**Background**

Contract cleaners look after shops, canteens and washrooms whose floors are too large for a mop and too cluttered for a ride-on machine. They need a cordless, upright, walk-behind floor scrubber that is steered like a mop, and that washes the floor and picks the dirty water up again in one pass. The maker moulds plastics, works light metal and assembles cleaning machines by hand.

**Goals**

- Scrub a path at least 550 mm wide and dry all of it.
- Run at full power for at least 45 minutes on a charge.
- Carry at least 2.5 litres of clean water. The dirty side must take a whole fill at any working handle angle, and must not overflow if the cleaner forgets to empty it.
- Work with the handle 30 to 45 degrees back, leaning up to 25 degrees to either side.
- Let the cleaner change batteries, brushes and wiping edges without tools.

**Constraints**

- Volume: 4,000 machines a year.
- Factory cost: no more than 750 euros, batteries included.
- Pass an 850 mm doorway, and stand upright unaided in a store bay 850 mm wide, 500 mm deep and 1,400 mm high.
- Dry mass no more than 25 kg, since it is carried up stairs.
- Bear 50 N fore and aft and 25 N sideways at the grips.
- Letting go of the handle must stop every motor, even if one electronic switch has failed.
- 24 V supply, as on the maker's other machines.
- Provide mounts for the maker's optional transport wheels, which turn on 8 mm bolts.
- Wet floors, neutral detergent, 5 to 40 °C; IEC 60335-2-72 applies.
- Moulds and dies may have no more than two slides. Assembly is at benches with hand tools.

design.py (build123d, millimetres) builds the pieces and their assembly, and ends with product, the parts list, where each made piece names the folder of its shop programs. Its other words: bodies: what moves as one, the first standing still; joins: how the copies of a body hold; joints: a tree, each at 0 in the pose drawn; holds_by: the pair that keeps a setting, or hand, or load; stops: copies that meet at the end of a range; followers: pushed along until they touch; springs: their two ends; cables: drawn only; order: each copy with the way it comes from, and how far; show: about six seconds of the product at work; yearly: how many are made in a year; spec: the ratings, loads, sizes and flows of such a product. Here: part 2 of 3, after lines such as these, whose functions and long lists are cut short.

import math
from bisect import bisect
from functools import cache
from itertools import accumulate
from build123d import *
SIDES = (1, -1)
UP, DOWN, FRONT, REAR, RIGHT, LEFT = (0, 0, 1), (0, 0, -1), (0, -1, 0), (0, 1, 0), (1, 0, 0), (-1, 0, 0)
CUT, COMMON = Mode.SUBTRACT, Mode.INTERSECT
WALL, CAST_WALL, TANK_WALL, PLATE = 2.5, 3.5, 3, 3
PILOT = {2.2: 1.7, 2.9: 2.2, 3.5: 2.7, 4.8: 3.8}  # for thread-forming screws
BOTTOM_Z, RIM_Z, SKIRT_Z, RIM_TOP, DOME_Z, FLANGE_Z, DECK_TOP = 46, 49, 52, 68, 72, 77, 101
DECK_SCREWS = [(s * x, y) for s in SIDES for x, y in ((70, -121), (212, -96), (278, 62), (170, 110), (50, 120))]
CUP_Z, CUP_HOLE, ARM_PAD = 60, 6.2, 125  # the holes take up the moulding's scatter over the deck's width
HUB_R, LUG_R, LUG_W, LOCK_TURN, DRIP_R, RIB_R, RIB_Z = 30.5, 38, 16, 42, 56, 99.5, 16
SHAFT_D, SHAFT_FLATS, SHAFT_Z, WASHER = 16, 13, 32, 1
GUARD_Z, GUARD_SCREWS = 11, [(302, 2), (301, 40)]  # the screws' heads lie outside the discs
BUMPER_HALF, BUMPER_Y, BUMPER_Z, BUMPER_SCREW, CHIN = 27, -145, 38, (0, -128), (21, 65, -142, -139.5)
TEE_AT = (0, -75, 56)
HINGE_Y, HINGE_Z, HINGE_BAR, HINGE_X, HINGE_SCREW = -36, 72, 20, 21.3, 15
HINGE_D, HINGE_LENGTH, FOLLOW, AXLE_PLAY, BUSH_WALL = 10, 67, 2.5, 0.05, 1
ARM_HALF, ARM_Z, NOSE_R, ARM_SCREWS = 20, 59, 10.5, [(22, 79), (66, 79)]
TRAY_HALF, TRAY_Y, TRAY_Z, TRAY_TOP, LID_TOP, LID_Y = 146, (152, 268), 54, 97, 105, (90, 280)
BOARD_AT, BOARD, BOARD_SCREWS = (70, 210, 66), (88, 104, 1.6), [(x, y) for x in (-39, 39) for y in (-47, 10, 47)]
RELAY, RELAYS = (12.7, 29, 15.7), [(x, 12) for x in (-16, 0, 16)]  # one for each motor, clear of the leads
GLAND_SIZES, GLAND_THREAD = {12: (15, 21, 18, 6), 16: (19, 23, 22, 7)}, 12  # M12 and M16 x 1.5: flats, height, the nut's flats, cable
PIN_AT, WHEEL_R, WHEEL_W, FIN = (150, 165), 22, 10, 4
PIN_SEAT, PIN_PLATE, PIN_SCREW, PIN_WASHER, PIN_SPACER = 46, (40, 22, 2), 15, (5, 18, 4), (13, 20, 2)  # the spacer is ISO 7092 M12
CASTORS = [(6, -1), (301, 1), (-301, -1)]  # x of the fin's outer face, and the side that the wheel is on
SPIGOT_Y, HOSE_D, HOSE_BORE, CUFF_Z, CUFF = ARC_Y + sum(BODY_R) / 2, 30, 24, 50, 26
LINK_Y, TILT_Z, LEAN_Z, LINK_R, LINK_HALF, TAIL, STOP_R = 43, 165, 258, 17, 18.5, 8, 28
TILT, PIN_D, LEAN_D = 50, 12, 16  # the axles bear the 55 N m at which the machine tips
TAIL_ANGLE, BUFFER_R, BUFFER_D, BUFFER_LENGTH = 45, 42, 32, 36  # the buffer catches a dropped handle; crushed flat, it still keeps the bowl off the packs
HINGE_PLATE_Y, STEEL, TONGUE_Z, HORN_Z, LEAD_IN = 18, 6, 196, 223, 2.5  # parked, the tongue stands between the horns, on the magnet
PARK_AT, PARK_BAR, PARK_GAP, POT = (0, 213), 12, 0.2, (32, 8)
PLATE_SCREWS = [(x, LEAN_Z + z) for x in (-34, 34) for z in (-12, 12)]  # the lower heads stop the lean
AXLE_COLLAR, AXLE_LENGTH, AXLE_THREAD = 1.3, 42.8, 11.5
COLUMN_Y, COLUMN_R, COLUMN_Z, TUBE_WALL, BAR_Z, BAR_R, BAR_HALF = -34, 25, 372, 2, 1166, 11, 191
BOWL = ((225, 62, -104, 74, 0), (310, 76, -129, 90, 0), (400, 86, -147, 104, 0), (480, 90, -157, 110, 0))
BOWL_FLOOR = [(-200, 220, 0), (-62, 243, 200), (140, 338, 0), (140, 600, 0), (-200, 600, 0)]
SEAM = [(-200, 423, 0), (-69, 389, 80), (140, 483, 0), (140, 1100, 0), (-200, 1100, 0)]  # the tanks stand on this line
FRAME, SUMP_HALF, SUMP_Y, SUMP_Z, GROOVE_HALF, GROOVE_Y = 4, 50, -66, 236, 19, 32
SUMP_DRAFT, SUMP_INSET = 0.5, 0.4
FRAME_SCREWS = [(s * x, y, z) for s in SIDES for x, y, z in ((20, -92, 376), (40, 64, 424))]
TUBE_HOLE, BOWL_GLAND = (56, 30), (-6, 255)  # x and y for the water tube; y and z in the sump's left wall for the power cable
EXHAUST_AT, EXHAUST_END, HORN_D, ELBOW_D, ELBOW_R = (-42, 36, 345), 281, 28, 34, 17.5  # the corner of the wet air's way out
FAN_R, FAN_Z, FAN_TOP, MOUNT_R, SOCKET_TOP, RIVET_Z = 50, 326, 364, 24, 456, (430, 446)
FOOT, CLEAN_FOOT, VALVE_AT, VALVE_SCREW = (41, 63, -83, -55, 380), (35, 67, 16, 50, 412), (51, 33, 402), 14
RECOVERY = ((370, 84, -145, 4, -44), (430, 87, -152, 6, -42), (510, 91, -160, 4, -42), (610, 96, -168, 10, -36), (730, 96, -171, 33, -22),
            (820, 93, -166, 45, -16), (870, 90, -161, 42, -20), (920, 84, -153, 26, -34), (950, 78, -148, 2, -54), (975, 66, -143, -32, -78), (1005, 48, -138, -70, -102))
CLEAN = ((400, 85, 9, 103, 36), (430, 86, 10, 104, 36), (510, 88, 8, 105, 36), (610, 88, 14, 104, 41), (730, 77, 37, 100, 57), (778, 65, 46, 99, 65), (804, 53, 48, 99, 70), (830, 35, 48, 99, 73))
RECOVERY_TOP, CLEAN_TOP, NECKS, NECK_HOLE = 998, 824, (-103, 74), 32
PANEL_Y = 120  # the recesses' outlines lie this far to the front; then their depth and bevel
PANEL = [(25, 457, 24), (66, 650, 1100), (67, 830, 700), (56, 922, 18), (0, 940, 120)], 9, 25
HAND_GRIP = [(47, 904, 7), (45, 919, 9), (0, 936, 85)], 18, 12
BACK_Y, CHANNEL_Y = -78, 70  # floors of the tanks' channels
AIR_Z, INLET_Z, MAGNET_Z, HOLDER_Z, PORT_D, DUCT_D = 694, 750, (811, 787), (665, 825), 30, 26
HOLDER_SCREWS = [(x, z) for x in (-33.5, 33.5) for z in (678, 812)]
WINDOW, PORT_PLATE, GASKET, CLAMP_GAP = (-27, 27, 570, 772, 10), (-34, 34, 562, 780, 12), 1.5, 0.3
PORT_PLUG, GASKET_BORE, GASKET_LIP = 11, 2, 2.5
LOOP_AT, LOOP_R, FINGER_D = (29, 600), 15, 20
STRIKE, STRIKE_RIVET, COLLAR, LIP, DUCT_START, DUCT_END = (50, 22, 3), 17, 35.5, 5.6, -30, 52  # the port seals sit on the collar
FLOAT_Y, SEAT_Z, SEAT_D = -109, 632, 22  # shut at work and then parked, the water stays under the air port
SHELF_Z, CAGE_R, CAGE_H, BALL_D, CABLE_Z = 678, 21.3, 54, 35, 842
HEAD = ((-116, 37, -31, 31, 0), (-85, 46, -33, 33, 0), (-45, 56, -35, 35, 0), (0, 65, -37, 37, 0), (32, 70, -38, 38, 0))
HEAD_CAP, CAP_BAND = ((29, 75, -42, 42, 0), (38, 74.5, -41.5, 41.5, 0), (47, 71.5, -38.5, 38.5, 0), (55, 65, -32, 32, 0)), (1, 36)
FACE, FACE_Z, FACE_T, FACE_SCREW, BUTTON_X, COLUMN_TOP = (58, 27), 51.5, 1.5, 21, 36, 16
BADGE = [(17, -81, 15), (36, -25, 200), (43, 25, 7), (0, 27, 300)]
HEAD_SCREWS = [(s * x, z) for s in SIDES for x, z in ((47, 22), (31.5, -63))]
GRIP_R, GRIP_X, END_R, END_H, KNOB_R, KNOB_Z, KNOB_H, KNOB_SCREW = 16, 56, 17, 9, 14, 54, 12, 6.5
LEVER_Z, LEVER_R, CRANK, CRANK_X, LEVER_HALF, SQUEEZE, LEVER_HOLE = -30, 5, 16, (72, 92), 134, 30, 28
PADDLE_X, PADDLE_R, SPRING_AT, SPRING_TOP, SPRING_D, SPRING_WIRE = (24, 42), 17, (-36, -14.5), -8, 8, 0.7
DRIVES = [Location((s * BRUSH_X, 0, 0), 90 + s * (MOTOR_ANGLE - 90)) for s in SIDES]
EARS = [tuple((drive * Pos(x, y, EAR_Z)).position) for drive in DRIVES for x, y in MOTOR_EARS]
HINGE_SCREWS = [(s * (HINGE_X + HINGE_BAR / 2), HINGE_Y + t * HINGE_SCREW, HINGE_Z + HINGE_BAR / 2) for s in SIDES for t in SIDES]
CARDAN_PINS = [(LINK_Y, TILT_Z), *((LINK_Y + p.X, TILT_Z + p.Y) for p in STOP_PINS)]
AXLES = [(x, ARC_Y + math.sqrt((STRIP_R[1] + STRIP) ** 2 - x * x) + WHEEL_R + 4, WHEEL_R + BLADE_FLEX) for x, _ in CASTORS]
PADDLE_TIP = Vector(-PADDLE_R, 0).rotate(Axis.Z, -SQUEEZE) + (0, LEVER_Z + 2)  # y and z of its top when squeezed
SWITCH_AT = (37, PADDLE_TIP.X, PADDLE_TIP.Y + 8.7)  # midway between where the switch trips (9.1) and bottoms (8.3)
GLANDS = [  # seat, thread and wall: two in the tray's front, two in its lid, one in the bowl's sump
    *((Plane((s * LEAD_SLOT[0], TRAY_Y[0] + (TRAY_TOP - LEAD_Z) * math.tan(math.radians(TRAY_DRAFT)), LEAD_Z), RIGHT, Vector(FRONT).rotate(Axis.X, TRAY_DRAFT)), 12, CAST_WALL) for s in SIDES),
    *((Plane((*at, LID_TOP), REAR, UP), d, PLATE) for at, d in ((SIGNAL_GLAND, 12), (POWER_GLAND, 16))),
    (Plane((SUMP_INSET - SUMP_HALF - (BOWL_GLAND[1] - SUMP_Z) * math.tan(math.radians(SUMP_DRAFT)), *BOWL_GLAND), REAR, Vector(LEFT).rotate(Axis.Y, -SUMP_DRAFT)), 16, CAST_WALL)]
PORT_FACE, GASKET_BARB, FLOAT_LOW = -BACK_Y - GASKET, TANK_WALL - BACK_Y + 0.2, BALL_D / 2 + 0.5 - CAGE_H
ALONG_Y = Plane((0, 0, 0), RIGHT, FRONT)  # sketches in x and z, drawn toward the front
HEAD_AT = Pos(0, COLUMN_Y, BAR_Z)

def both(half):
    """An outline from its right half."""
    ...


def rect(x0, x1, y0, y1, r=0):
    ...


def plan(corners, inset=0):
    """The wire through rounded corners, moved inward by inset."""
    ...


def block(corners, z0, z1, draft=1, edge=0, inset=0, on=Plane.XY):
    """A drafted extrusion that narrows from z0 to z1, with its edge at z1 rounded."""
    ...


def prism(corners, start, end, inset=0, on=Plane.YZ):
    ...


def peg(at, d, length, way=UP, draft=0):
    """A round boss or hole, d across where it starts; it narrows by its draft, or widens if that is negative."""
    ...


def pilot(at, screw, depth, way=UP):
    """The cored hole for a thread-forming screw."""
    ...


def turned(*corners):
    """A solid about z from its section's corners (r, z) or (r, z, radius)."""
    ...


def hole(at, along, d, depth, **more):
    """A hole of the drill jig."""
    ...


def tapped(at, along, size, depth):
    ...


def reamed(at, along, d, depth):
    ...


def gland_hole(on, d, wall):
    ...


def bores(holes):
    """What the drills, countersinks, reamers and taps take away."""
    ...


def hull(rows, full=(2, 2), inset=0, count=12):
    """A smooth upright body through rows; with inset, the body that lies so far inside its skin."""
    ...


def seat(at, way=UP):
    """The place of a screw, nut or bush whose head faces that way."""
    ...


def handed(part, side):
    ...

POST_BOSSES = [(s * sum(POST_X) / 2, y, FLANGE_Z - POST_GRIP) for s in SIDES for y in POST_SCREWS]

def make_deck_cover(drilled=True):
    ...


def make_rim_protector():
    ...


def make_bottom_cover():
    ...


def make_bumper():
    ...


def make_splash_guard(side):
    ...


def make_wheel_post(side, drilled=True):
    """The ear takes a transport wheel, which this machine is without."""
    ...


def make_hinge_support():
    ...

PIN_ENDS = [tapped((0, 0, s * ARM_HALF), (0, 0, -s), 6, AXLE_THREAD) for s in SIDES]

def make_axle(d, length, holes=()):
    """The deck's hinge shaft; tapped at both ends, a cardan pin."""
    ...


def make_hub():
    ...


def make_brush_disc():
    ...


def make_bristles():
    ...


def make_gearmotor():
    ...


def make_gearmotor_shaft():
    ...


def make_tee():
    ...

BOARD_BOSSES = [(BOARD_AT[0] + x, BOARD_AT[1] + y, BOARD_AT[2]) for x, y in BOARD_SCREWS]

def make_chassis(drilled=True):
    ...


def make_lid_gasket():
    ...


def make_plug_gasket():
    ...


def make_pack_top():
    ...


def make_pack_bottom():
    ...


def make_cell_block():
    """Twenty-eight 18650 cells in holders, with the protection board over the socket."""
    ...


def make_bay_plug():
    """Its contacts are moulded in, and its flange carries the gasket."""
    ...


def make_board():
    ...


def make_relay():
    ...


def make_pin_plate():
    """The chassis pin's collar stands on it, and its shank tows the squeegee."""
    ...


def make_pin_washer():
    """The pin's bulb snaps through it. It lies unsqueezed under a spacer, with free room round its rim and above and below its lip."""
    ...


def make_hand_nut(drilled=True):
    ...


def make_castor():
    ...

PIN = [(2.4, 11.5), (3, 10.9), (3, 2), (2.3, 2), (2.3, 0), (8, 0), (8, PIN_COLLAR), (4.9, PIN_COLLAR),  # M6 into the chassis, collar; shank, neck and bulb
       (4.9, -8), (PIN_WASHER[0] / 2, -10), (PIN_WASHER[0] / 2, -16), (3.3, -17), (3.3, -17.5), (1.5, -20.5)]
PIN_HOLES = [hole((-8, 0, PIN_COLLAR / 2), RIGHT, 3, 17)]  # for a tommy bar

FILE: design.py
def make_squeegee_pin():
    with BuildPart() as pin:
        add(turned((0, PIN[0][1]), *PIN, (0, PIN[-1][1])))
        add(bores(PIN_HOLES), mode=CUT)
    return pin.part


# ---- Cardan
LINK_FACES = (LINK_Y - LINK_R + 0.5, LINK_Y + LINK_R - 0.5)

LINK_HOLES = [reamed((LINK_HALF, LINK_Y, TILT_Z), LEFT, PIN_D + 2 * BUSH_WALL, 2 * LINK_HALF + 2), reamed((0, LINK_FACES[0], LEAN_Z), REAR, LEAN_D + 2 * BUSH_WALL, 2 * LINK_R + 2)]
SUPPORT_SCREWS = [*ARM_SCREWS, *CARDAN_PINS, PARK_AT]
PARK_HOLES = [*(tapped((s * ARM_HALF, 0, 0), (-s, 0, 0), 6, AXLE_THREAD) for s in SIDES), tapped((0, PARK_BAR / 2, 0), FRONT, 6, PARK_BAR + 2)]


def plate_holes(side):
    """Countersunk from the outer face, for ISO 10642 M6."""
    return [hole((y, z, STEEL * (side > 0)), (0, 0, -side), 6.4, STEEL + 1, countersink=13.44) for y, z in SUPPORT_SCREWS]


def make_support_plate(side, drilled=True):
    with BuildPart() as plate:
        with BuildSketch():
            add(Face(plan([(8, 66, 4), (78, 66, 4), (78, 125, 20), (86, 160, 14), (62, 182, 18), (40, 184, 12), (24, HORN_Z, 4), (-10, HORN_Z, 8), (-10, 203, 20), (-1, 165, 20), (-2, 122, 20)])))
        extrude(amount=STEEL)
        if drilled:
            add(bores(plate_holes(side)), mode=CUT)
    return plate.part


def make_magnet_bar():
    """Ties the horns together. The parking magnet is screwed out of it until it all but touches the tongue, and locked by its nut."""
    with BuildPart() as bar:
        Box(2 * ARM_HALF, PARK_BAR, PARK_BAR)
        add(bores(PARK_HOLES), mode=CUT)
    return bar.part


def link_cores():
    """The seats and cored bore of the upper eye."""
    r = LEAN_D / 2
    return [seat((0, y, LEAN_Z), (0, -s, 0)) * turned((0, 60), (r + 4.3, 60), (r + 4.3, 0), (r + 0.5, 0), (r + 0.2, 0.5 - LINK_R), (0, 0.5 - LINK_R)) for s, y in zip(SIDES, LINK_FACES)]


def make_link(drilled=True):
    """Its tail swings between a stop pin and the buffer."""
    tail = [(Vector(y, z).rotate(Axis.Z, TAIL_ANGLE) + (LINK_Y, TILT_Z), r) for y, z, r in both([(-TAIL, -16, 12), (-TAIL, -BUFFER_R - 12, 6)])]
    outline = [(LINK_Y - LINK_R, TILT_Z - LINK_R, 16), *((p.X, p.Y, r) for p, r in tail), (LINK_Y + LINK_R, LEAN_Z + 40, 0), (LINK_Y - LINK_R, LEAN_Z + 40, 0)]
    with BuildPart() as link:
        add(block(outline, 0, LINK_HALF, 1, on=Plane.YZ))
        add(prism(rect(-LINK_HALF - 0.5, LINK_HALF + 0.5, 100, LEAN_Z + LINK_HALF, 18), -100, 0, on=ALONG_Y), mode=COMMON)
        pocket = block(outline, LINK_HALF, 2.5, 1.5, 1, 4, on=Plane.YZ)
        add(pocket - [peg((LINK_HALF, LINK_Y, TILT_Z), 20, LINK_HALF, LEFT, -1), peg((0, 0, LEAN_Z), LEAN_D + 10, 100, REAR)], mode=CUT)
        add(peg((LINK_HALF, LINK_Y, TILT_Z), PIN_D + 1, LINK_HALF, LEFT, 1), mode=CUT)
        mirror(about=Plane.YZ)
        add(link_cores(), mode=CUT)
        if drilled:
            add(bores(LINK_HOLES), mode=CUT)
    return link.part


TONGUE_HALF = ARM_HALF - 0.4


def make_hinge_plate(bevelled=True):
    bevel = [(TONGUE_HALF, STEEL - LEAD_IN, 0), (TONGUE_HALF, STEEL, 0), (TONGUE_HALF - LEAD_IN, STEEL, 0)]
    with BuildPart() as plate:
        with BuildSketch():
            add(Face(plan(both([(TONGUE_HALF, TONGUE_Z, 3), (TONGUE_HALF, LEAN_Z - 21, 4), (44, LEAN_Z - 21, 4), (44, LEAN_Z + 21, 4)]))))
            with Locations(*PLATE_SCREWS):
                Circle(3.3, mode=CUT)
            with Locations((0, LEAN_Z)):
                Circle(LEAN_D / 2 + 0.1, mode=CUT)
        extrude(amount=STEEL)
        if bevelled:  # leads the tongue in between the horns
            add([handed(prism(bevel, -HORN_Z - 2, 0, on=ALONG_Y), s) for s in SIDES], mode=CUT)
    return plate.part


NUT_PLATE_HOLES = [hole((x, z - LEAN_Z, STEEL), DOWN, 5, STEEL + 4, tap=6, tap_depth=STEEL + 2.5) for x, z in PLATE_SCREWS]


def make_nut_plate(drilled=True):
    with BuildPart() as plate:
        with BuildSketch():
            RectangleRounded(84, 36, 4)
        extrude(amount=STEEL)
        if drilled:
            add(bores(NUT_PLATE_HOLES), mode=CUT)
    return plate.part


LEAN_R = (LEAN_D - AXLE_PLAY) / 2
AXLE = [(5, 0), (LEAN_D / 2, 3), (LEAN_D / 2, STEEL), (12, STEEL), (12, STEEL + AXLE_COLLAR), (LEAN_R, STEEL + AXLE_COLLAR), (LEAN_R, AXLE_LENGTH - 0.5), (LEAN_R - 0.5, AXLE_LENGTH)]


def make_lean_axle():
    with BuildPart() as axle:
        add(turned((0, 0), *AXLE, (0, AXLE_LENGTH)))
        add(bores([tapped((0, 0, AXLE_LENGTH), DOWN, 6, 16)]), mode=CUT)
    return axle.part


# ---- Motor bowl and frame
BOWL_FULL = (2.5, 2.5)
SOCKET_R = COLUMN_R + 3.5
BOWL_HOLES = [gland_hole(*GLANDS[4])]
FRAME_HOLES = [hole((0, COLUMN_Y, SOCKET_TOP), DOWN, 2 * COLUMN_R + 0.3, SOCKET_TOP - COLUMN_Z),
               *(hole((s * (SOCKET_R + 1), COLUMN_Y, z), (-s, 0, 0), 5.1, 9) for s in SIDES for z in RIVET_Z)]


def above_seam(lift):
    return prism(SEAM, -120, 120, lift)


def hose_groove(inset=0):
    return block(rect(-GROOVE_HALF, GROOVE_HALF, GROOVE_Y, 160, 14), 480, 220, -0.6, inset=-inset)


def bowl_vents():
    """Cooling air comes in under the motor's foot and leaves beside it; the exhaust and the water tube have holes of their own."""
    inlets, outlets = [(x, COLUMN_Y + y) for x in (-7.5, 7.5) for y in (-7.5, 7.5)], [(s * 37, y) for s in SIDES for y in (-38, -22, -6)]
    return [*(peg((x, y, SUMP_Z - 1), 10, 6, UP, 1) for x, y in (*inlets, *outlets)), peg((*TUBE_HOLE, 270), 10, 30, UP, 1), peg((*EXHAUST_AT[:2], EXHAUST_END - 1), ELBOW_D - 0.2, 25, UP, 1)]


@cache
def bowl_form(inset=0):
    sump = [(-SUMP_HALF, SUMP_Y, 28), (SUMP_HALF, SUMP_Y, 28), (SUMP_HALF, HINGE_PLATE_Y, 5), (-SUMP_HALF, HINGE_PLATE_Y, 5)]
    with BuildPart() as form:
        add(hull(BOWL, BOWL_FULL, inset) & prism(BOWL_FLOOR, -120, 120, inset))
        fillet([e for e in form.edges() if e.bounding_box().max.Z < 340 and e.geom_type == GeomType.BSPLINE], 5 - inset)
        add(block(sump, SUMP_Z + inset, 300, -SUMP_DRAFT, inset=inset + SUMP_INSET))
        add(hose_groove(inset), mode=CUT)
        add([peg((x, y, z - CAST_WALL + inset), 10.5 + 1.6 * inset, 160, DOWN, -0.7) for x, y, z in FRAME_SCREWS], mode=CUT)
    return form.part


def make_motor_bowl(drilled=True):
    floor = SUMP_Z + CAST_WALL
    with BuildPart() as bowl:
        add(bowl_form() - above_seam(-FRAME / 2))
        add(prism(rect(HINGE_PLATE_Y - 1, HINGE_PLATE_Y, SUMP_Z + 1, LEAN_Z + 21), -44, 44))  # the hinge plate's seat
        add(bowl_form(CAST_WALL), mode=CUT)
        add(Pos(0, COLUMN_Y, floor) * turned((MOUNT_R, -1), (MOUNT_R + 2.5, -1), (MOUNT_R + 2.3, 10), (MOUNT_R + 0.1, 10)))  # holds the motor's mount
        add([*bowl_vents(), *(peg(at, 5.2, CAST_WALL, DOWN) for at in FRAME_SCREWS)], mode=CUT)
        add([peg((x, HINGE_PLATE_Y, z), 6.6, 5, FRONT) for x, z in PLATE_SCREWS], mode=CUT)
        if drilled:
            add(bores(BOWL_HOLES), mode=CUT)
    return bowl.part


def foot_pockets(inset=0):
    feet = [(*FOOT[:4], FOOT[4] - 1), (*CLEAN_FOOT[:2], VALVE_AT[1] - VALVE_SCREW - 4.5, CLEAN_FOOT[3] + 0.5, VALVE_AT[2])]
    return [block(rect(s * (x0 - 0.5), s * (x1 + 0.5), y0 - 0.5, y1 + 0.5, 3), z - inset, 470, -1, inset=-inset) for s in SIDES for x0, x1, y0, y1, z in feet]

def make_motor_frame(drilled=True):
    axis, level = (0, COLUMN_Y), 405
    with BuildPart() as under:
        add([*foot_pockets(PLATE), *(peg(at, 10.5, 40, UP, -1) for at in FRAME_SCREWS)])
        add([block(rib, 377, 440, -0.5) for s in SIDES for rib in (rect(s * 21, s * 23, -90, 24), rect(s * 22, s * 76, COLUMN_Y - 1, COLUMN_Y + 1))])
        add(above_seam(0), mode=CUT)
    with BuildPart() as frame:
        add(hull(BOWL, BOWL_FULL, -1) & (above_seam(-FRAME / 2) - above_seam(FRAME / 2)))
        add(under)
        add(Pos(axis) * turned((0, COLUMN_Z - FRAME), (SOCKET_R, COLUMN_Z - FRAME), (SOCKET_R + 0.5, level), (SOCKET_R, SOCKET_TOP), (0, SOCKET_TOP)))
        add([*foot_pockets(), hose_groove(), peg((*axis, COLUMN_Z), 2 * COLUMN_R - 2, 90, UP, -0.5), peg((*axis, COLUMN_Z), 44, FRAME, DOWN, -2)], mode=CUT)
        add([pilot(at, 4.8, 30) - above_seam(-1) for at in FRAME_SCREWS], mode=CUT)
        add([peg((VALVE_AT[0], VALVE_AT[1] + y, VALVE_AT[2]), d, PLATE, DOWN) for y, d in ((0, 9), (VALVE_SCREW, 4.5), (-VALVE_SCREW, 4.5))], mode=CUT)
        if drilled:
            add(bores(FRAME_HOLES), mode=CUT)
    return frame.part


def make_vacuum_motor():
    """Bypass type: the wet air leaves the fan by the horn and never meets the motor, whose own fan draws cooling air in at the foot."""
    foot, nose, (x, y, z) = SUMP_Z + CAST_WALL + 4.8, FAN_TOP + 9, EXHAUST_AT
    with BuildPart() as motor:
        add(turned((0, foot), (20, foot), (20, 262), (34, 262, 4), (34, FAN_Z), (FAN_R, FAN_Z, 2), (FAN_R, FAN_TOP, 10), (19, FAN_TOP), (19, nose), (0, nose)))
        add(peg((x, 0, z), HORN_D, y - COLUMN_Y - ELBOW_R, REAR))
        add([turned((0, FAN_Z + 4), (FAN_R - 4, FAN_Z + 4), (FAN_R - 4, FAN_TOP - 4, 6), (17, FAN_TOP - 4), (17, nose), (0, nose)), peg((x, 2, z), HORN_D - 3, 60, REAR)], mode=CUT)
        add(peg((0, 0, foot), 30, FAN_Z - 6 - foot), mode=CUT)
        with PolarLocations(0, 6):  # the cooling air's outlets
            add(peg((0, 0, FAN_Z - 14), 12, 35, RIGHT), mode=CUT)
    return motor.part


def make_exhaust_elbow():
    corner = Vector(EXHAUST_AT)
    start = corner - (0, ELBOW_R + 8.5, 0)
    with BuildPart() as elbow:
        with BuildLine():
            FilletPolyline(start, corner, (corner.X, corner.Y, EXHAUST_END), radius=ELBOW_R)
        with BuildSketch(Plane(start, RIGHT, REAR)):
            Circle(ELBOW_D / 2)
            Circle(HORN_D / 2 - 1, mode=CUT)
        sweep()
    return elbow.part


def make_motor_mount():
    with BuildPart() as mount:
        add(turned((16, 0), (MOUNT_R + 0.2, 0), (MOUNT_R + 0.2, 16), (19.5, 16), (19.5, 5), (16, 5)))
    return mount.part


def make_fan_seal():
    """Its sleeve centres the fan's nose in the frame; the frame squeezes its bead by 1 mm."""
    with BuildPart() as seal:
        add(turned((18.8, 0), (SOCKET_R, 0), (SOCKET_R, 2.5), (27.5, 5), (26, 5), (25, 2.5), (22.3, 2.5), (22.3, 7), (21.3, 8.5), (18.8, 8.5)))
    return seal.part


def make_valve():
    with BuildPart() as valve:
        add([block(rect(-11, 11, -19, 19, 3), 0, -26, 0), peg((0, 0, 0), 8, 13), peg((0, 0, -26), 10, 8, DOWN)])
        add([peg((0, 0, -34), 4, 47), *(peg((0, s * VALVE_SCREW, 0), 4, 9, DOWN) for s in SIDES)], mode=CUT)
    return valve.part


# ---- Column and tank holder, about the column's axis
COLUMN_HOLES = [*(hole((COLUMN_R, 0, z), LEFT, d, 2 * COLUMN_R + 1) for z, d in ((BAR_Z, 2 * BAR_R + 0.1), (BAR_Z + LEVER_Z, LEVER_HOLE))),
                *(hole((0, -COLUMN_R, z), REAR, PORT_D, 8) for z in (AIR_Z, INLET_Z)),
                hole((0, COLUMN_R, INLET_Z), FRONT, DUCT_D, 8), hole((0, COLUMN_R, CABLE_Z), FRONT, 12, 4),
                *(hole((s * COLUMN_R, 0, z), (-s, 0, 0), 5.1, 4) for s in SIDES for z in RIVET_Z)]
MAGNET_REACH = (COLUMN_Y - BACK_Y - STRIKE[2], CHANNEL_Y - COLUMN_Y - STRIKE[2])


def make_column():
    with BuildPart() as column:
        with BuildSketch(Plane.XY.offset(COLUMN_Z)):
            Circle(COLUMN_R)
            Circle(COLUMN_R - TUBE_WALL, mode=CUT)
        extrude(amount=BAR_Z + COLUMN_TOP - COLUMN_Z)
        add(bores(COLUMN_HOLES), mode=CUT)
    return column.part


def make_crossbar():
    with BuildPart() as bar:
        with BuildSketch(Plane.YZ):
            Circle(BAR_R)
            Circle(BAR_R - TUBE_WALL, mode=CUT)
        extrude(amount=BAR_HALF, both=True)
    return bar.part


def make_tube_plug():
    r = COLUMN_R - TUBE_WALL + 0.4
    with BuildPart() as plug:
        add(turned((0, -11), (r, -11, 1), (r, 11, 1), (r - 4, 11), (r - 4, -7, 2), (0, -7)))
    return plug.part


def make_holder(side):
    """The front half (side -1) carries the port seals, the rear half (1) the hose's duct; each has a magnet for its tank. Screws draw the two on to the column."""
    way, reach, level = (0, side, 0), MAGNET_REACH[side > 0], MAGNET_Z[side > 0]
    with BuildPart() as holder:
        add(peg((0, 0, HOLDER_Z[0]), 2 * (COLUMN_R + PLATE), HOLDER_Z[1] - HOLDER_Z[0]))
        add(block(rect(-39, 39, *HOLDER_Z, 3), 0, -side * PLATE, 0, on=ALONG_Y))
        add(peg((0, side * reach, level), 24.5, reach - 18, (0, -side, 0), -0.6))
        if side < 0:
            add([peg((0, -COLLAR, z), PORT_D + 6, 20, REAR, -1) for z in (AIR_Z, INLET_Z)])
            add([peg((x, 0, z), 7.5, 13.5, way, 1) for x, z in HOLDER_SCREWS])
        add([peg((0, 0, 600), 2 * COLUMN_R, 400), prism(rect(-side * 40, side * CLAMP_GAP, 600, 1000), -50, 50)], mode=CUT)
        add([peg((0, side * reach, level), 20.4, 10, (0, -side, 0), 0.5), peg((0, side * (reach - 10), level), 17.5, reach - 10, (0, -side, 0), -0.6)], mode=CUT)
        add([peg((x, 0, z), 3.8, 12, way) if side > 0 else pilot((x, 0, z), 3.5, 12, way) for x, z in HOLDER_SCREWS], mode=CUT)
        if side < 0:
            add([peg((0, -COLLAR, z), PORT_D, 24, REAR, -0.6) for z in (AIR_Z, INLET_Z)], mode=CUT)
        else:
            duct = seat((0, 0, INLET_Z), REAR)
            add(duct * turned((0, DUCT_START), (12.2, DUCT_START), (12.7, COLUMN_R), (12.3, COLUMN_R), (12.05, DUCT_END), (0, DUCT_END)))
            add(duct * turned((0, DUCT_START), (10, DUCT_START), (9.5, COLUMN_R), (9.8, DUCT_END), (0, DUCT_END)), mode=CUT)  # its bore, through the shell
    return holder.part


def make_port_seal():
    """Its barb catches inside the column; the tank bends its flared lip by 1.6."""
    r = PORT_D / 2
    with BuildPart() as seal:
        add(turned((12, -24), (r - 0.5, -24), (r + 1.1, -20.5), (r + 0.4, -20), (r + 0.4, 0), (r + 1.5, 0), (r + 7.3, LIP), (r + 5.3, LIP), (12, -2)))
    return seal.part


# ---- Tanks
RECOVERY_FULL, CLEAN_FULL, SEAT_DRAFT = (2.15, 4.5), (4.5, 2.8), 0.6
LOOP_Y = PLATE - PORT_FACE + FINGER_D / 2 + 3
PORT_HOLES = [hole((0, FLOAT_Y, SHELF_Z - 0.2), UP, SEAT_D, 5), *(hole((s * (LOOP_AT[0] + 2), LOOP_Y, LOOP_AT[1]), (-s, 0, 0), FINGER_D, 5) for s in SIDES)]
RECOVERY_HOLES = [hole((0, NECKS[0], RECOVERY_TOP), DOWN, NECK_HOLE, 5),
                  *(hole((s * STRIKE_RIVET, BACK_Y, MAGNET_Z[0]), FRONT, 4, 5) for s in SIDES)]
CLEAN_HOLES = [hole((0, NECKS[1], CLEAN_TOP), DOWN, NECK_HOLE, 5), hole((*VALVE_AT[:2], CLEAN_FOOT[4]), UP, 10, 5),
               *(hole((s * STRIKE_RIVET, CHANNEL_Y, MAGNET_Z[1]), REAR, 4, 5) for s in SIDES)]


def tank_body(rows, full, top, foot, inset):
    """The loft between the seam and its flat top, with both edges rounded, on two feet."""
    x0, x1, y0, y1, z = foot
    with BuildPart() as body:
        add(hull(rows, full, inset, 22) & prism([*SEAM[:3], (140, top + FRAME / 2, 0), (-200, top + FRAME / 2, 0)], -120, 120, FRAME / 2 + inset))
        fillet([e for e in body.edges() if e.bounding_box().size.Z < 80 and e.geom_type == GeomType.BSPLINE], 6 - inset)
        add([block(rect(s * x0, s * x1, y0, y1, 7), z + 45, z + inset, 1, 5 - inset, inset) for s in SIDES])
        fillet(body.edges(Select.NEW), 0.5 + inset)
    return body.part


def recess(outline, depth, bevel, inset):
    """A hollow in the recovery tank's front: bevelled walls, and a floor that follows the skin."""
    back, slant = depth + 8, math.radians(bevel)
    walls = block(both(outline), PANEL_Y - back, 175, -bevel, inset=back * math.tan(slant) - inset / math.cos(slant), on=ALONG_Y)
    hollow = (walls - Pos(Y=depth) * hull(RECOVERY, RECOVERY_FULL, inset, 22)).solid()
    return hollow.fillet(1.5 + inset, hollow.faces().filter_by(lambda f: f.normal_at().Y > 0.8).sort_by(SortBy.AREA)[-1].edges())


def column_channel(inset=0):  # with the holder's pocket
    return [block(rect(-34, 34, 300, 1100), -60, -BACK_Y - 10 + inset, 1, 2 + inset, -inset - 2.2, ALONG_Y), block(rect(-46, 46, PORT_PLATE[2] - 12, 860, 12), -60, -BACK_Y + inset, 1.5, 4 + inset, -inset - 1, ALONG_Y)]


def hose_channel(inset=0):
    return block(rect(-30, 30, 300, MAGNET_Z[1] + 17, 8), 0, -CHANNEL_Y - inset, 1, 3 + inset, -inset, ALONG_Y)


@cache
def recovery_form(inset=0):
    with BuildPart() as form:
        add(tank_body(RECOVERY, RECOVERY_FULL, RECOVERY_TOP, FOOT, inset))
        for cut, radius in zip((recess(*PANEL, inset), recess(*HAND_GRIP, inset), *column_channel(inset)), (4.5, 4, 4.5, 4)):
            add(cut, mode=CUT)
            fillet(form.edges(Select.NEW), radius - inset)
    return form.part


@cache
def clean_form(inset=0):
    with BuildPart() as form:
        add(tank_body(CLEAN, CLEAN_FULL, CLEAN_TOP, CLEAN_FOOT, inset))
        add(hose_channel(inset), mode=CUT)
        fillet(form.edges(Select.NEW), 4.5 - inset)
    return form.part


def make_recovery_tank():
    with BuildPart() as tank:
        add(recovery_form())
        add(recovery_form(TANK_WALL), mode=CUT)
        add([*bores(RECOVERY_HOLES), prism(rect(*WINDOW), -BACK_Y, TANK_WALL + 1 - BACK_Y, on=ALONG_Y)], mode=CUT)
    return tank.part


def make_clean_tank():
    with BuildPart() as tank:
        add(clean_form())
        add(clean_form(TANK_WALL), mode=CUT)
        add(bores(CLEAN_HOLES), mode=CUT)
    return tank.part


def air_way(inset=0):
    return block(rect(-12, 12, SHELF_Z + PLATE, AIR_Z + 11, 3), PORT_FACE - PLATE, 16 - FLOAT_Y - inset, SEAT_DRAFT, inset=inset, on=ALONG_Y)


def float_shelf():
    return block(rect(-14.2, 14.2, SHELF_Z - 0.3, SHELF_Z + 7), PORT_FACE, 19 - FLOAT_Y, SEAT_DRAFT, on=ALONG_Y)


def spout_bore():
    return peg((0, PLATE - PORT_FACE, INLET_Z), 22, 34.5, FRONT, 3)


def make_port_plate(drilled=True):
    """It plugs into the tank's gasket and pulls out by its two finger loops, with the float, for rinsing.
    Water comes in through the upper port and is thrown to the sides; air leaves through the lower one, over the float's seat."""
    window, back, plug, (x, z) = rect(*WINDOW), PORT_FACE - PLATE, GASKET_BORE + 0.2, LOOP_AT
    loop = [(-back, z - LOOP_R - 0.5, 0), *((LOOP_Y + LOOP_R, z + s * (LOOP_R - 0.5), LOOP_R - 1) for s in (-1, 1)), (-back, z + LOOP_R + 0.5, 0)]
    with BuildPart() as plate:
        add(block(rect(*PORT_PLATE), back, PORT_FACE, 1, on=ALONG_Y))
        add(block(window, PORT_FACE, PORT_FACE + PORT_PLUG, 1, 1, plug, ALONG_Y) - block(window, PORT_FACE, PORT_FACE + PORT_PLUG, -1, 0, plug + PLATE + 0.2, ALONG_Y))  # as thick as the plate, so that both shrink alike
        add([block(rect(s * x - 1.5, s * x + 1.5, z - 2 * LOOP_R, z + 2 * LOOP_R), back, back - 2 * LOOP_R, 0.6, on=ALONG_Y) & prism(loop, -2 * x, 2 * x) for s in SIDES])
        add([air_way(-WALL), float_shelf(), peg((0, -PORT_FACE, INLET_Z), 27, 34, FRONT, 1)])
        add([air_way(), spout_bore(), *(block(rect(s * 7, s * 20, INLET_Z - 6, INLET_Z + 6), PORT_FACE + 8, PORT_FACE + 35, -1, on=ALONG_Y) for s in SIDES)], mode=CUT)
        if drilled:
            add(bores(PORT_HOLES), mode=CUT)
    return plate.part


def gasket_bore(less=0):
    window = rect(*WINDOW)
    return [prism(window, PORT_FACE, GASKET_BARB, GASKET_BORE - less, ALONG_Y), block(window, GASKET_BARB, GASKET_BARB + GASKET_LIP, 25, inset=GASKET_BORE - less, on=ALONG_Y)]


def make_port_gasket():
    """Its barb catches inside the tank's window, and runs on as a lip that the plug bends and the water presses shut."""
    window = rect(*WINDOW)
    with BuildPart() as gasket:
        add([prism(rect(*PORT_PLATE), PORT_FACE, -BACK_Y, on=ALONG_Y), prism(window, -BACK_Y, GASKET_BARB, -0.1, ALONG_Y), block(window, GASKET_BARB, GASKET_BARB + GASKET_LIP, 45, inset=-0.8, on=ALONG_Y)])
        add(gasket_bore(), mode=CUT)
    return gasket.part


def make_float_cage():
    """From the ball's seat: a riser up to the port plate's shelf, and six fingers that guide the ball."""
    r, top = SEAT_D / 2, SHELF_Z + 1 - SEAT_Z
    with BuildPart() as cage:
        add(turned((r, 0), (CAGE_R - 2.7, 0), (CAGE_R - 2.6, -6), (CAGE_R, -6), (CAGE_R - 0.1, WALL), (r + 3, WALL), (r + 2.6, top), (r + 0.5, top)))
        with PolarLocations(0, 6, start_angle=30):
            add(block(rect(CAGE_R - 2.5, CAGE_R - 0.2, -2, 2), -6, 4 - CAGE_H, 0.5))
        add(Pos(0, -FLOAT_Y, -SEAT_Z) * float_shelf(), mode=CUT)
    return cage.part


def make_filter_cup():
    """It clips over the cage and keeps the ball in."""
    r = CAGE_R + 0.1
    with BuildPart() as cup:
        add(turned((6, -CAGE_H), (r + 1.2, -CAGE_H, 1), (r + 1.2, 5), (r + 0.2, 5), (r - 0.7, 3.2), (r - 0.7, WALL + 0.1), (r, WALL + 0.1), (r, 1.5 - CAGE_H), (6, 1.5 - CAGE_H)))
        with PolarLocations(0, 6):
            add(block(rect(15, 30, -8, 8), 4 - CAGE_H, -7, 0), mode=CUT)
    return cup.part


def make_strike():
    with BuildPart() as strike:
        with BuildSketch():
            RectangleRounded(*STRIKE[:2], 4)
            with Locations((-STRIKE_RIVET, 0), (STRIKE_RIVET, 0)):
                Circle(2.1, mode=CUT)
        extrude(amount=STRIKE[2])
    return strike.part


def make_neck():
    with BuildPart() as neck:
        add(turned((14, -TANK_WALL), (NECK_HOLE / 2, -TANK_WALL), (NECK_HOLE / 2, 0), (21, 0), (21, 3), (20, 3), (20, 17), (17, 17), (17, 3), (14, 3)))
    return neck.part


def make_cap(vented=False):
    with BuildPart() as cap:
        add(turned((20, 4), (24, 4), (24, 20, 1.5), (9, 20), (9, 23, 1), (0, 23), (0, 17), (20, 17)))
        with PolarLocations(24, 36):
            add(peg((0, 0, 4), 2.2, 14))
        if vented:
            add(peg((0, 0, 17), 2, 6), mode=CUT)
    return cap.part


def make_coupling():
    with BuildPart() as coupling:
        add(turned((4, -9), (9, -9), (9, 0), (5, 0), (5, 4), (2.5, 4), (2.5, 0.5), (4, 0.5)))
    return coupling.part


# ---- Control head
LUG_HOLES = [hole((0, FACE_SCREW, HEAD[-1][0]), DOWN, PILOT[3.5], 10)]
KNOB_HOLES = [hole((0, KNOB_R, KNOB_SCREW), FRONT, 2.5, 14, tap=3, tap_depth=13)]
SWITCH_SCREWS = [(SWITCH_AT[0] + s * 4.75, SWITCH_AT[2]) for s in SIDES]  # subminiature microswitch, 9.5 between its holes
BLADE_PIVOT, BLADE_LIFT = (8.6, 0, -7.6), 12.5  # of its blade


@cache
def head_form(inset=0):
    body = hull(HEAD, inset=inset) & Pos(Z=HEAD[0][0] + inset) * turned((0, -1.5), (80, 3), (80, 200), (0, 200))  # its underside is a shallow cone, for draft
    return body.solid().fillet(4 - inset, [e for e in body.edges() if e.bounding_box().max.Z < HEAD[1][0] and e.bounding_box().size.X > 2 * COLUMN_R])


def badge_outline(inset=0):
    return prism(both(BADGE), 10, 50, inset, ALONG_Y)


def head_openings(more=0):
    return [peg((0, 0, -150), 2 * COLUMN_R + more, 110), *(peg((s * x, 0, z), d + more, 60, (s, 0, 0)) for s in SIDES for x, z, d in ((GRIP_X, 0, 2 * GRIP_R), (50, LEVER_Z, 2 * LEVER_R + 0.5)))]


def head_cups(inset=0):
    return [peg((x, WALL - inset, z), 7.5 + 1.6 * inset, 40, REAR, -1) for x, z in HEAD_SCREWS]


def make_head_half(side, drilled=True):
    """The front half (side -1) holds the switch and spring, the rear half (1) the screws' heads."""
    def rib(x0, x1, z0, z1, y):
        return block(rect(x0, x1, z0, z1), -side * y, -side * 45, -0.5, on=ALONG_Y)

    top, (x0, x1) = HEAD[-1][0], PADDLE_X
    with BuildPart() as room:
        add(head_form(WALL))
        add([rib(-60, 60, -53, -51.5, 0), rib(-3, 3, top - 7, top + 1, FACE_SCREW - 3.5)], mode=CUT)
        if side > 0:
            add(head_cups(WALL), mode=CUT)
        else:
            add([peg((x, 0, z), 7, 40, FRONT, -0.5) for x, z in HEAD_SCREWS], mode=CUT)
            add([peg((x, SWITCH_AT[1] - 3.2, z), 5, 20, FRONT, -1) for x, z in SWITCH_SCREWS], mode=CUT)
            add([rib(s * x0, s * x1, LEVER_Z - 3.6, LEVER_Z - 2, 12) for s in SIDES], mode=CUT)  # the paddles rest on these
            add(rib(SPRING_AT[0] - 6.5, SPRING_AT[0] + 6.5, SPRING_TOP, SPRING_TOP + 1.6, 10), mode=CUT)
            add([rib(SPRING_AT[0] + s * 4.9, SPRING_AT[0] + s * 6.5, PADDLE_TIP.Y + 0.5, SPRING_TOP, 10) for s in SIDES], mode=CUT)  # guide the spring
            add(rib(x0 + 1, x0 + 2.8, PADDLE_TIP.Y, SPRING_TOP, 11), mode=CUT)  # stops the paddle beside the switch
    with BuildPart() as half:
        add(head_form())
        add(room, mode=CUT)
        add(prism(rect(0, -side * 60, -150, 50), -90, 90), mode=CUT)
        add(head_openings(), mode=CUT)
        if side > 0:
            add([*head_cups(), *(peg((x, 0, z), 3.8, WALL, REAR) for x, z in HEAD_SCREWS)], mode=CUT)
        else:
            add(badge_outline(-0.3) - Pos(Y=0.8) * hull(HEAD), mode=CUT)
            add([*(pilot((x, 0, z), 3.5, 30, FRONT) & head_form(WALL + 0.2) for x, z in HEAD_SCREWS), *(peg((x, SWITCH_AT[1] - 3.2, z), PILOT[2.2], 7.2, FRONT) for x, z in SWITCH_SCREWS)], mode=CUT)
        if drilled:
            add([Rot(Z=90 - 90 * side) * cut for cut in bores(LUG_HOLES)], mode=CUT)
    return half.part


def make_badge():
    with BuildPart() as badge:
        add(badge_outline() & Pos(Y=-0.5) * hull(HEAD))
        add(Pos(Y=0.75) * hull(HEAD), mode=CUT)
    return badge.part


def oval(a, b):
    return [(a, -0.68 * b, 0.55 * b), (a, 0.68 * b, 0.55 * b), (0, 1.12 * b, 1.7 * a), (-a, 0.68 * b, 0.55 * b), (-a, -0.68 * b, 0.55 * b), (0, -1.12 * b, 1.7 * a)]


FACE_HOLES = [(0, 0, 10.2), (BUTTON_X, 0, 7.2), (0, FACE_SCREW, 3.8), (0, -FACE_SCREW, 3.8)]

@cache
def cap_form(inset=0):
    body = hull(HEAD_CAP, inset=inset) & peg((0, 0, 0), 200, HEAD_CAP[-1][0] - inset)
    return body.solid().fillet(3.5 - inset, body.edges().group_by(Axis.Z)[-1]) - block(oval(FACE[0] - 4, FACE[1] - 1), FACE_Z - inset, 60, -5, inset=-0.3 - inset)


def make_head_cap():
    with BuildPart() as cap:
        add([cap_form(), hull(HEAD_CAP, inset=-CAP_BAND[0]) & peg((0, 0, 0), 200, CAP_BAND[1])])
        add(cap_form(WALL), mode=CUT)
        add([peg((0, s * FACE_SCREW, HEAD[-1][0]), 7, FACE_Z - HEAD[-1][0] - 1, UP, -1) for s in SIDES])
        add([peg((x, y, HEAD[-1][0]), d + 0.35, 20, UP, 0.5) for x, y, d in (*FACE_HOLES, (10.5, 0, 3.1))], mode=CUT)  # the last takes the mode switch's peg
    return cap.part


def make_faceplate():
    with BuildPart() as plate:
        with BuildSketch():
            add(Face(plan(oval(FACE[0] - 4, FACE[1] - 1))))
            for x, y, d in FACE_HOLES:
                with Locations((x, y)):
                    Circle(d / 2, mode=CUT)
        extrude(amount=FACE_T)
    return plate.part


def make_knob():
    with BuildPart() as knob:
        add(turned((9, 0), (KNOB_R, 0), (KNOB_R, KNOB_H - 1), (KNOB_R - 1, KNOB_H), (0, KNOB_H), (0, 10), (3, 10), (3, 3.5), (9, 3.5)))
        add(bores(KNOB_HOLES), mode=CUT)
    return knob.part


def make_grip():
    with BuildPart() as grip:
        add(turned((BAR_R - 0.5, GRIP_X), (GRIP_R + 0.2, GRIP_X), (GRIP_R + 0.2, 142, 150), (GRIP_R - 1.5, 168, 100), (GRIP_R - 2, BAR_HALF), (BAR_R - 0.5, BAR_HALF)))
    return grip.part


def make_end_cap():
    r = BAR_R - TUBE_WALL
    barbs = [corner for z in (-12, -8, -4) for corner in ((r + 0.1, z), (r + 0.5, z + 2.6), (r + 0.1, z + 3))]
    with BuildPart() as cap:
        add(turned((0, 0), (r - 2.3, 0), (r - 2.1, -12), *barbs, (r + 0.1, 0), (END_R, 0, 1), (END_R - 0.4, END_H, 2.5), (END_R - 3.4, END_H), (END_R - 4.4, 3),
                   (7.5, 3), (7, END_H - 1), (4.5, END_H - 1), (4, 3), (0, 3)))
    return cap.part


def lever_sweep(half, section):
    with BuildPart() as rod:
        with BuildLine():
            FilletPolyline((-half, -CRANK), (-CRANK_X[1], -CRANK), (-CRANK_X[0], 0), (CRANK_X[0], 0), (CRANK_X[1], -CRANK), (half, -CRANK), radius=16)
        with BuildSketch(Plane((-half, -CRANK, 0), REAR, RIGHT)):
            add(Face(section))
        sweep()
    return rod.part


def lever_channel():  # cored from below
    return lever_sweep(LEVER_HALF - 4, plan([(-2.4, -7, 0), (2.4, -7, 0), (2, 2, 0), (-2, 2, 0)]))


def make_lever():
    paddle = [(-3, -2, 0), (-3, 2, 0), (-PADDLE_R - 2, 2, 1.9), (-PADDLE_R - 2, -2, 1.9)]
    with BuildPart() as lever:
        add(lever_sweep(LEVER_HALF, Wire.make_circle(LEVER_R)))
        fillet(lever.edges().group_by(Axis.X)[0] + lever.edges().group_by(Axis.X)[-1], 2)
        add([prism(paddle, s * PADDLE_X[0], s * PADDLE_X[1]) for s in SIDES])
        add([peg((s * 52, 0, 0), 12.6, 3, (s, 0, 0)) for s in SIDES])  # collars
        add(peg((*SPRING_AT, 2), 4, 2.5, UP, 15))
        add(lever_channel(), mode=CUT)
    return lever.part


def make_spring():
    with BuildPart() as spring:
        with BuildSketch():
            Circle(SPRING_D / 2)
            Circle(SPRING_D / 2 - SPRING_WIRE, mode=CUT)
        extrude(amount=SPRING_TOP - LEVER_Z - 2)
    return spring.part


def make_microswitch():
    with BuildPart() as case:
        add([prism(rect(-3.2, 3.2, -7.3, 2.9), -9.9, 9.9), *(prism(rect(-1.6, 1.6, 2.9, 9.3), x - 0.25, x + 0.25) for x in (8, -0.8, -8))])  # common, open and closed at rest
        add([peg(Vector(BLADE_PIVOT) - (0, 1.9, 0), 1.3, 3.8, REAR), *(peg((x, -4, 0), 2.35, 8, REAR) for x in (-4.75, 4.75))], mode=CUT)
    return case.part


def make_switch_blade():
    with BuildPart() as blade:
        add([peg((0, -1.8, 0), 1.2, 3.6, REAR), prism(rect(-1.8, 1.8, -0.15, 0.15), -16, 0)])
    return blade.part


def make_mode_switch():
    with BuildPart() as body:
        add([peg((0, 0, 0), 26, 14.5, DOWN), peg((0, 0, 0), 10, 8), peg((10.5, 0, 0), 2.8, 1.8)])
        with PolarLocations(10, 6):
            add(prism(rect(-1, 1, -20.5, -14.5), -0.25, 0.25))
        add(peg((0, 0, -4), 6.1, 12), mode=CUT)
    return body.part


def make_mode_shaft():
    with BuildPart() as shaft:
        add(peg((0, 0, -4), 5.95, 19))
        add(prism(rect(1.5, 4, 9, 15), -4, 4), mode=CUT)
    return shaft.part


# ---- Standard parts
RUBBER_GROMMET_HOLE = 12  # hole in the panel
RUBBER_GROMMET_T = 2  # panel thickness
RUBBER_GROMMET_BORE = 8  # bore, for the cable
RUBBER_GROMMET_OD = 16  # flange diameter
RUBBER_GROMMET_F = 2  # flange thickness, each side
RUBBER_GROMMET_H = 6  # height over all
RUBBER_GROMMET_SKIN = 0  # skin that closes the bore at the outer face, 0 if open


def make_rubber_grommet_grommet():
    with BuildPart() as grommet:
        with Locations((0, 0, RUBBER_GROMMET_F / 2), (0, 0, -RUBBER_GROMMET_T - RUBBER_GROMMET_F / 2)):
            Cylinder(RUBBER_GROMMET_OD / 2, RUBBER_GROMMET_F)
        fillet(grommet.edges(), 0.4 * RUBBER_GROMMET_F)
        with Locations((0, 0, -RUBBER_GROMMET_T / 2)):
            Cylinder(RUBBER_GROMMET_HOLE / 2, RUBBER_GROMMET_T)  # the groove that the panel sits in
        with Locations((0, 0, RUBBER_GROMMET_F - RUBBER_GROMMET_SKIN)):
            Cylinder(RUBBER_GROMMET_BORE / 2, RUBBER_GROMMET_H - RUBBER_GROMMET_SKIN, align=(Align.CENTER, Align.CENTER, Align.MAX), mode=Mode.SUBTRACT)
        rims = grommet.edges().filter_by(GeomType.CIRCLE).filter_by(lambda e: abs(e.radius - RUBBER_GROMMET_BORE / 2) < 0.01).sort_by(Axis.Z)
        fillet(rims[:1] if RUBBER_GROMMET_SKIN else rims, 0.2 * RUBBER_GROMMET_F)
    return grommet.part


def make_solid(*corners):
    with BuildPart() as part:
        add(turned(*corners))
    return part.part


def make_screw(d, length, head, high, round_head=True, point=0.6):
    with BuildPart() as screw:
        add(turned((0, -length), (max(d / 2 - point, 0.1 * d), -length), (d / 2, point - length), (d / 2, 0), (head / 2, 0),
                   *([(head / 2, 0.35 * high), (0.3 * head, high)] if round_head else [(head / 2, high, 0.5)]), (0, high)))
        with BuildSketch(Plane.XY.offset(high)):
            RegularPolygon(0.33 * d, 6)
        extrude(amount=-0.6 * high, mode=CUT)
    return screw.part


def make_tapping_screw(d, length):
    return make_screw(d, length, 1.9 * d, 0.83 * d, point=0.8 * d)


def make_nut(d, flats, high, collar=0):
    with BuildPart() as nut:
        with BuildSketch():
            RegularPolygon(flats / 2, 6, major_radius=False)
        extrude(amount=high)
        add(peg((0, 0, 0), 0.94 * flats, high + collar))
        add(peg((0, 0, 0), d, high + collar), mode=CUT)
    return nut.part


def make_countersunk_screw():
    with BuildPart() as screw:
        add(turned((0, -16), (2.4, -16), (3, -15.4), (3, -3.72), (6.72, 0), (0, 0)))
        with BuildSketch():
            RegularPolygon(2, 6, major_radius=False)
        extrude(amount=-2.5, mode=CUT)
    return screw.part


def make_ring(bore, outside, high):
    return make_solid((bore / 2, 0), (outside / 2, 0), (outside / 2, high), (bore / 2, high))


def make_bush(d, flange, length):
    r = d / 2 + BUSH_WALL
    return make_solid((d / 2, 1 - length), (r - 0.4, 1 - length), (r, 1.8 - length), (r, 0), (flange / 2, 0), (flange / 2, 1), (d / 2, 1))


def make_rivet(d, grip):
    """A sealed blind rivet, as set."""
    return make_solid((0, -grip - 1.2 * d), (0.54 * d, -grip - d), (0.72 * d, -grip - 0.4 * d, 0.4 * d), (d / 2, -grip), (d / 2, 0), (d, 0), (d, 0.15 * d), (0.6 * d, 0.4 * d), (0.3 * d, 0.4 * d), (0.3 * d, 0.6), (0, 0.6))


def make_gland(d):
    flats, high, _, bore = GLAND_SIZES[d]
    with BuildPart() as gland:
        add([make_nut(bore, flats, high - 5), turned((0, -GLAND_THREAD), (d / 2, -GLAND_THREAD), (d / 2, 0), (0.45 * flats, 0), (0.45 * flats, high, 3), (0, high))])
        add(peg((0, 0, high), bore, high + GLAND_THREAD, DOWN), mode=CUT)
    return gland.part


def make_carriage_bolt():
    with BuildPart() as bolt:
        add(turned((0, -40), (2.5, -40), (2.5, -24), (2.24, -24), (2.24, 0), (6.5, 0), (4, 3, 4), (0, 3)))
        Box(5, 5, 3.5, align=(Align.CENTER, Align.CENTER, Align.MAX))
    return bolt.part


if __name__ == "__main__":
    m5x12, m5x16, m5x25, m5x30 = (make_screw(5, length, 9.5, 2.75) for length in (12, 16, 25, 30))
    m6x16, m6x20 = (make_screw(6, length, 10.5, 3.3) for length in (16, 20))
    cap_m6x16, sunk_m6x16, m4x10 = make_screw(6, 16, 10, 6, False), make_countersunk_screw(), make_screw(4, 10, 7.6, 2.2)
    small, medium, long_screw, large, tiny = (make_tapping_screw(*size) for size in ((2.9, 9.5), (3.5, 13), (3.5, 32), (4.8, 19), (2.2, 13)))
    hinge_bush, tilt_bush, lean_bush = make_bush(HINGE_D, 18, 10), make_bush(PIN_D, 20, 12), make_bush(LEAN_D, 24, 12)
    glands = [(on.location * make_gland(d), on.offset(-wall - 5).location * make_nut(d, GLAND_SIZES[d][2], 5)) for on, d, wall in GLANDS]
    grommet, cuff, m3x6, relay = make_rubber_grommet_grommet(), make_ring(HOSE_BORE - 1, HOSE_D, CUFF), make_screw(3, 6, 5.7, 1.65), make_relay()
    pin_plate, pin_washer, pin_spacer, plug_gasket = make_pin_plate(), make_pin_washer(), make_ring(*PIN_SPACER), make_plug_gasket()
    rivet, tank_rivet, magnet = make_rivet(5, 5.9), make_rivet(4, STRIKE[2] + TANK_WALL), make_solid((0, 0), (10, 0), (10, 10), (0, 10))
    washer, sleeve, lock_nut = make_ring(5.3, 15, WASHER), make_ring(5.2, 8, WHEEL_W), make_nut(5, 8, 4.7, 1.5)
    motor, shaft, hub, disc, bristles, support = make_gearmotor(), make_gearmotor_shaft(), make_hub(), make_brush_disc(), make_bristles(), make_hinge_support()
    pack_top, pack_bottom, cells, plug = make_pack_top(), make_pack_bottom(), make_cell_block(), make_bay_plug()
    bolt, hand_nut, castor, squeegee_pin, cardan_pin = make_carriage_bolt(), make_hand_nut(), make_castor(), make_squeegee_pin(), make_axle(PIN_D, 2 * ARM_HALF, PIN_ENDS)
    port_seal, strike, neck, grip, end_cap = make_port_seal(), make_strike(), make_neck(), make_grip(), make_end_cap()
    on_column, on_plate = Pos(Y=COLUMN_Y), Pos(Y=HINGE_PLATE_Y + STEEL)
    necks = [Pos(0, y, z) for y, z in zip(NECKS, (RECOVERY_TOP, CLEAN_TOP))]
    strikes = [Plane((0, y, z), RIGHT, way).location for y, z, way in zip((BACK_Y, CHANNEL_Y), MAGNET_Z, (REAR, FRONT))]
    castors = [seat(at, (s, 0, 0)) for at, (_, s) in zip(AXLES, CASTORS)]
    switch_at, panel_at = HEAD_AT * Pos(SWITCH_AT), HEAD_AT * Pos(Z=FACE_Z - WALL)
    assembly = Compound(children=[
        make_deck_cover(),  # Deck cover-1
        make_rim_protector(),  # Rim protector-1
        make_bottom_cover(),  # Bottom cover-1
        make_bumper(),  # Bumper-1
        make_splash_guard(1),  # Right guard-1
        make_splash_guard(-1),  # Left guard-1
        make_wheel_post(1),  # Right post-1
        make_wheel_post(-1),  # Left post-1
        *[seat(at, DOWN) * m6x20 for at in POST_BOSSES],  # Post screw
        *[seat((x, y, CUP_Z - PLATE), DOWN) * m5x12 for x, y in DECK_SCREWS],  # Deck screw
        *[seat((x, y, BOTTOM_Z - PLATE), DOWN) * small for x, y in (BUMPER_SCREW, *((s * x, y) for s in SIDES for x, y in GUARD_SCREWS))],  # Guard screw
        Pos(TEE_AT) * make_tee(),  # Tee-1
        Pos(TEE_AT) * Pos(Y=-10) * small,  # Tee screw-1
        *[drive * motor for drive in DRIVES],  # Gearmotor
        *[drive * shaft for drive in DRIVES],  # Gearmotor shaft
        *[seat((x, y, z - 6), DOWN) * m5x16 for x, y, z in EARS],  # Motor screw
        *[drive * hub for drive in DRIVES],  # Hub
        *[drive * seat((0, 0, SHAFT_Z - PLATE), DOWN) * washer for drive in DRIVES],  # Hub washer
        *[drive * seat((0, 0, SHAFT_Z - PLATE - WASHER), DOWN) * m5x12 for drive in DRIVES],  # Hub screw
        *[drive * Rot(Z=-s * LOCK_TURN) * disc for s, drive in zip(SIDES, DRIVES)],  # Brush disc
        *[drive * bristles for drive in DRIVES],  # Bristles
        *[Location((s * HINGE_X, HINGE_Y, HINGE_Z), 90 - 90 * s) * support for s in SIDES],  # Hinge support
        *[seat((x, y, z - HINGE_BAR), DOWN) * m5x30 for x, y, z in HINGE_SCREWS],  # Hinge screw
        seat((0, HINGE_Y, HINGE_Z), RIGHT) * make_axle(HINGE_D, HINGE_LENGTH),  # Hinge shaft-1
        make_chassis(),  # Chassis-1
        *[seat((s * ARM_HALF, HINGE_Y, HINGE_Z), (s, 0, 0)) * hinge_bush for s in SIDES],  # Hinge bush
        *[gland for gland, _ in glands[:3]],  # Small gland
        *[nut for _, nut in glands[:3]],  # Small gland nut
        *[gland for gland, _ in glands[3:]],  # Large gland
        *[nut for _, nut in glands[3:]],  # Large gland nut
        Pos(BOARD_AT) * make_board(),  # Main board-1
        *[Pos(x, y, z + BOARD[2]) * m3x6 for x, y, z in BOARD_BOSSES],  # Board screw
        *[Pos(BOARD_AT) * Pos(x, y, BOARD[2]) * relay for x, y in RELAYS],  # Relay
        Pos(Z=TRAY_TOP) * make_lid_gasket(),  # Lid gasket-1
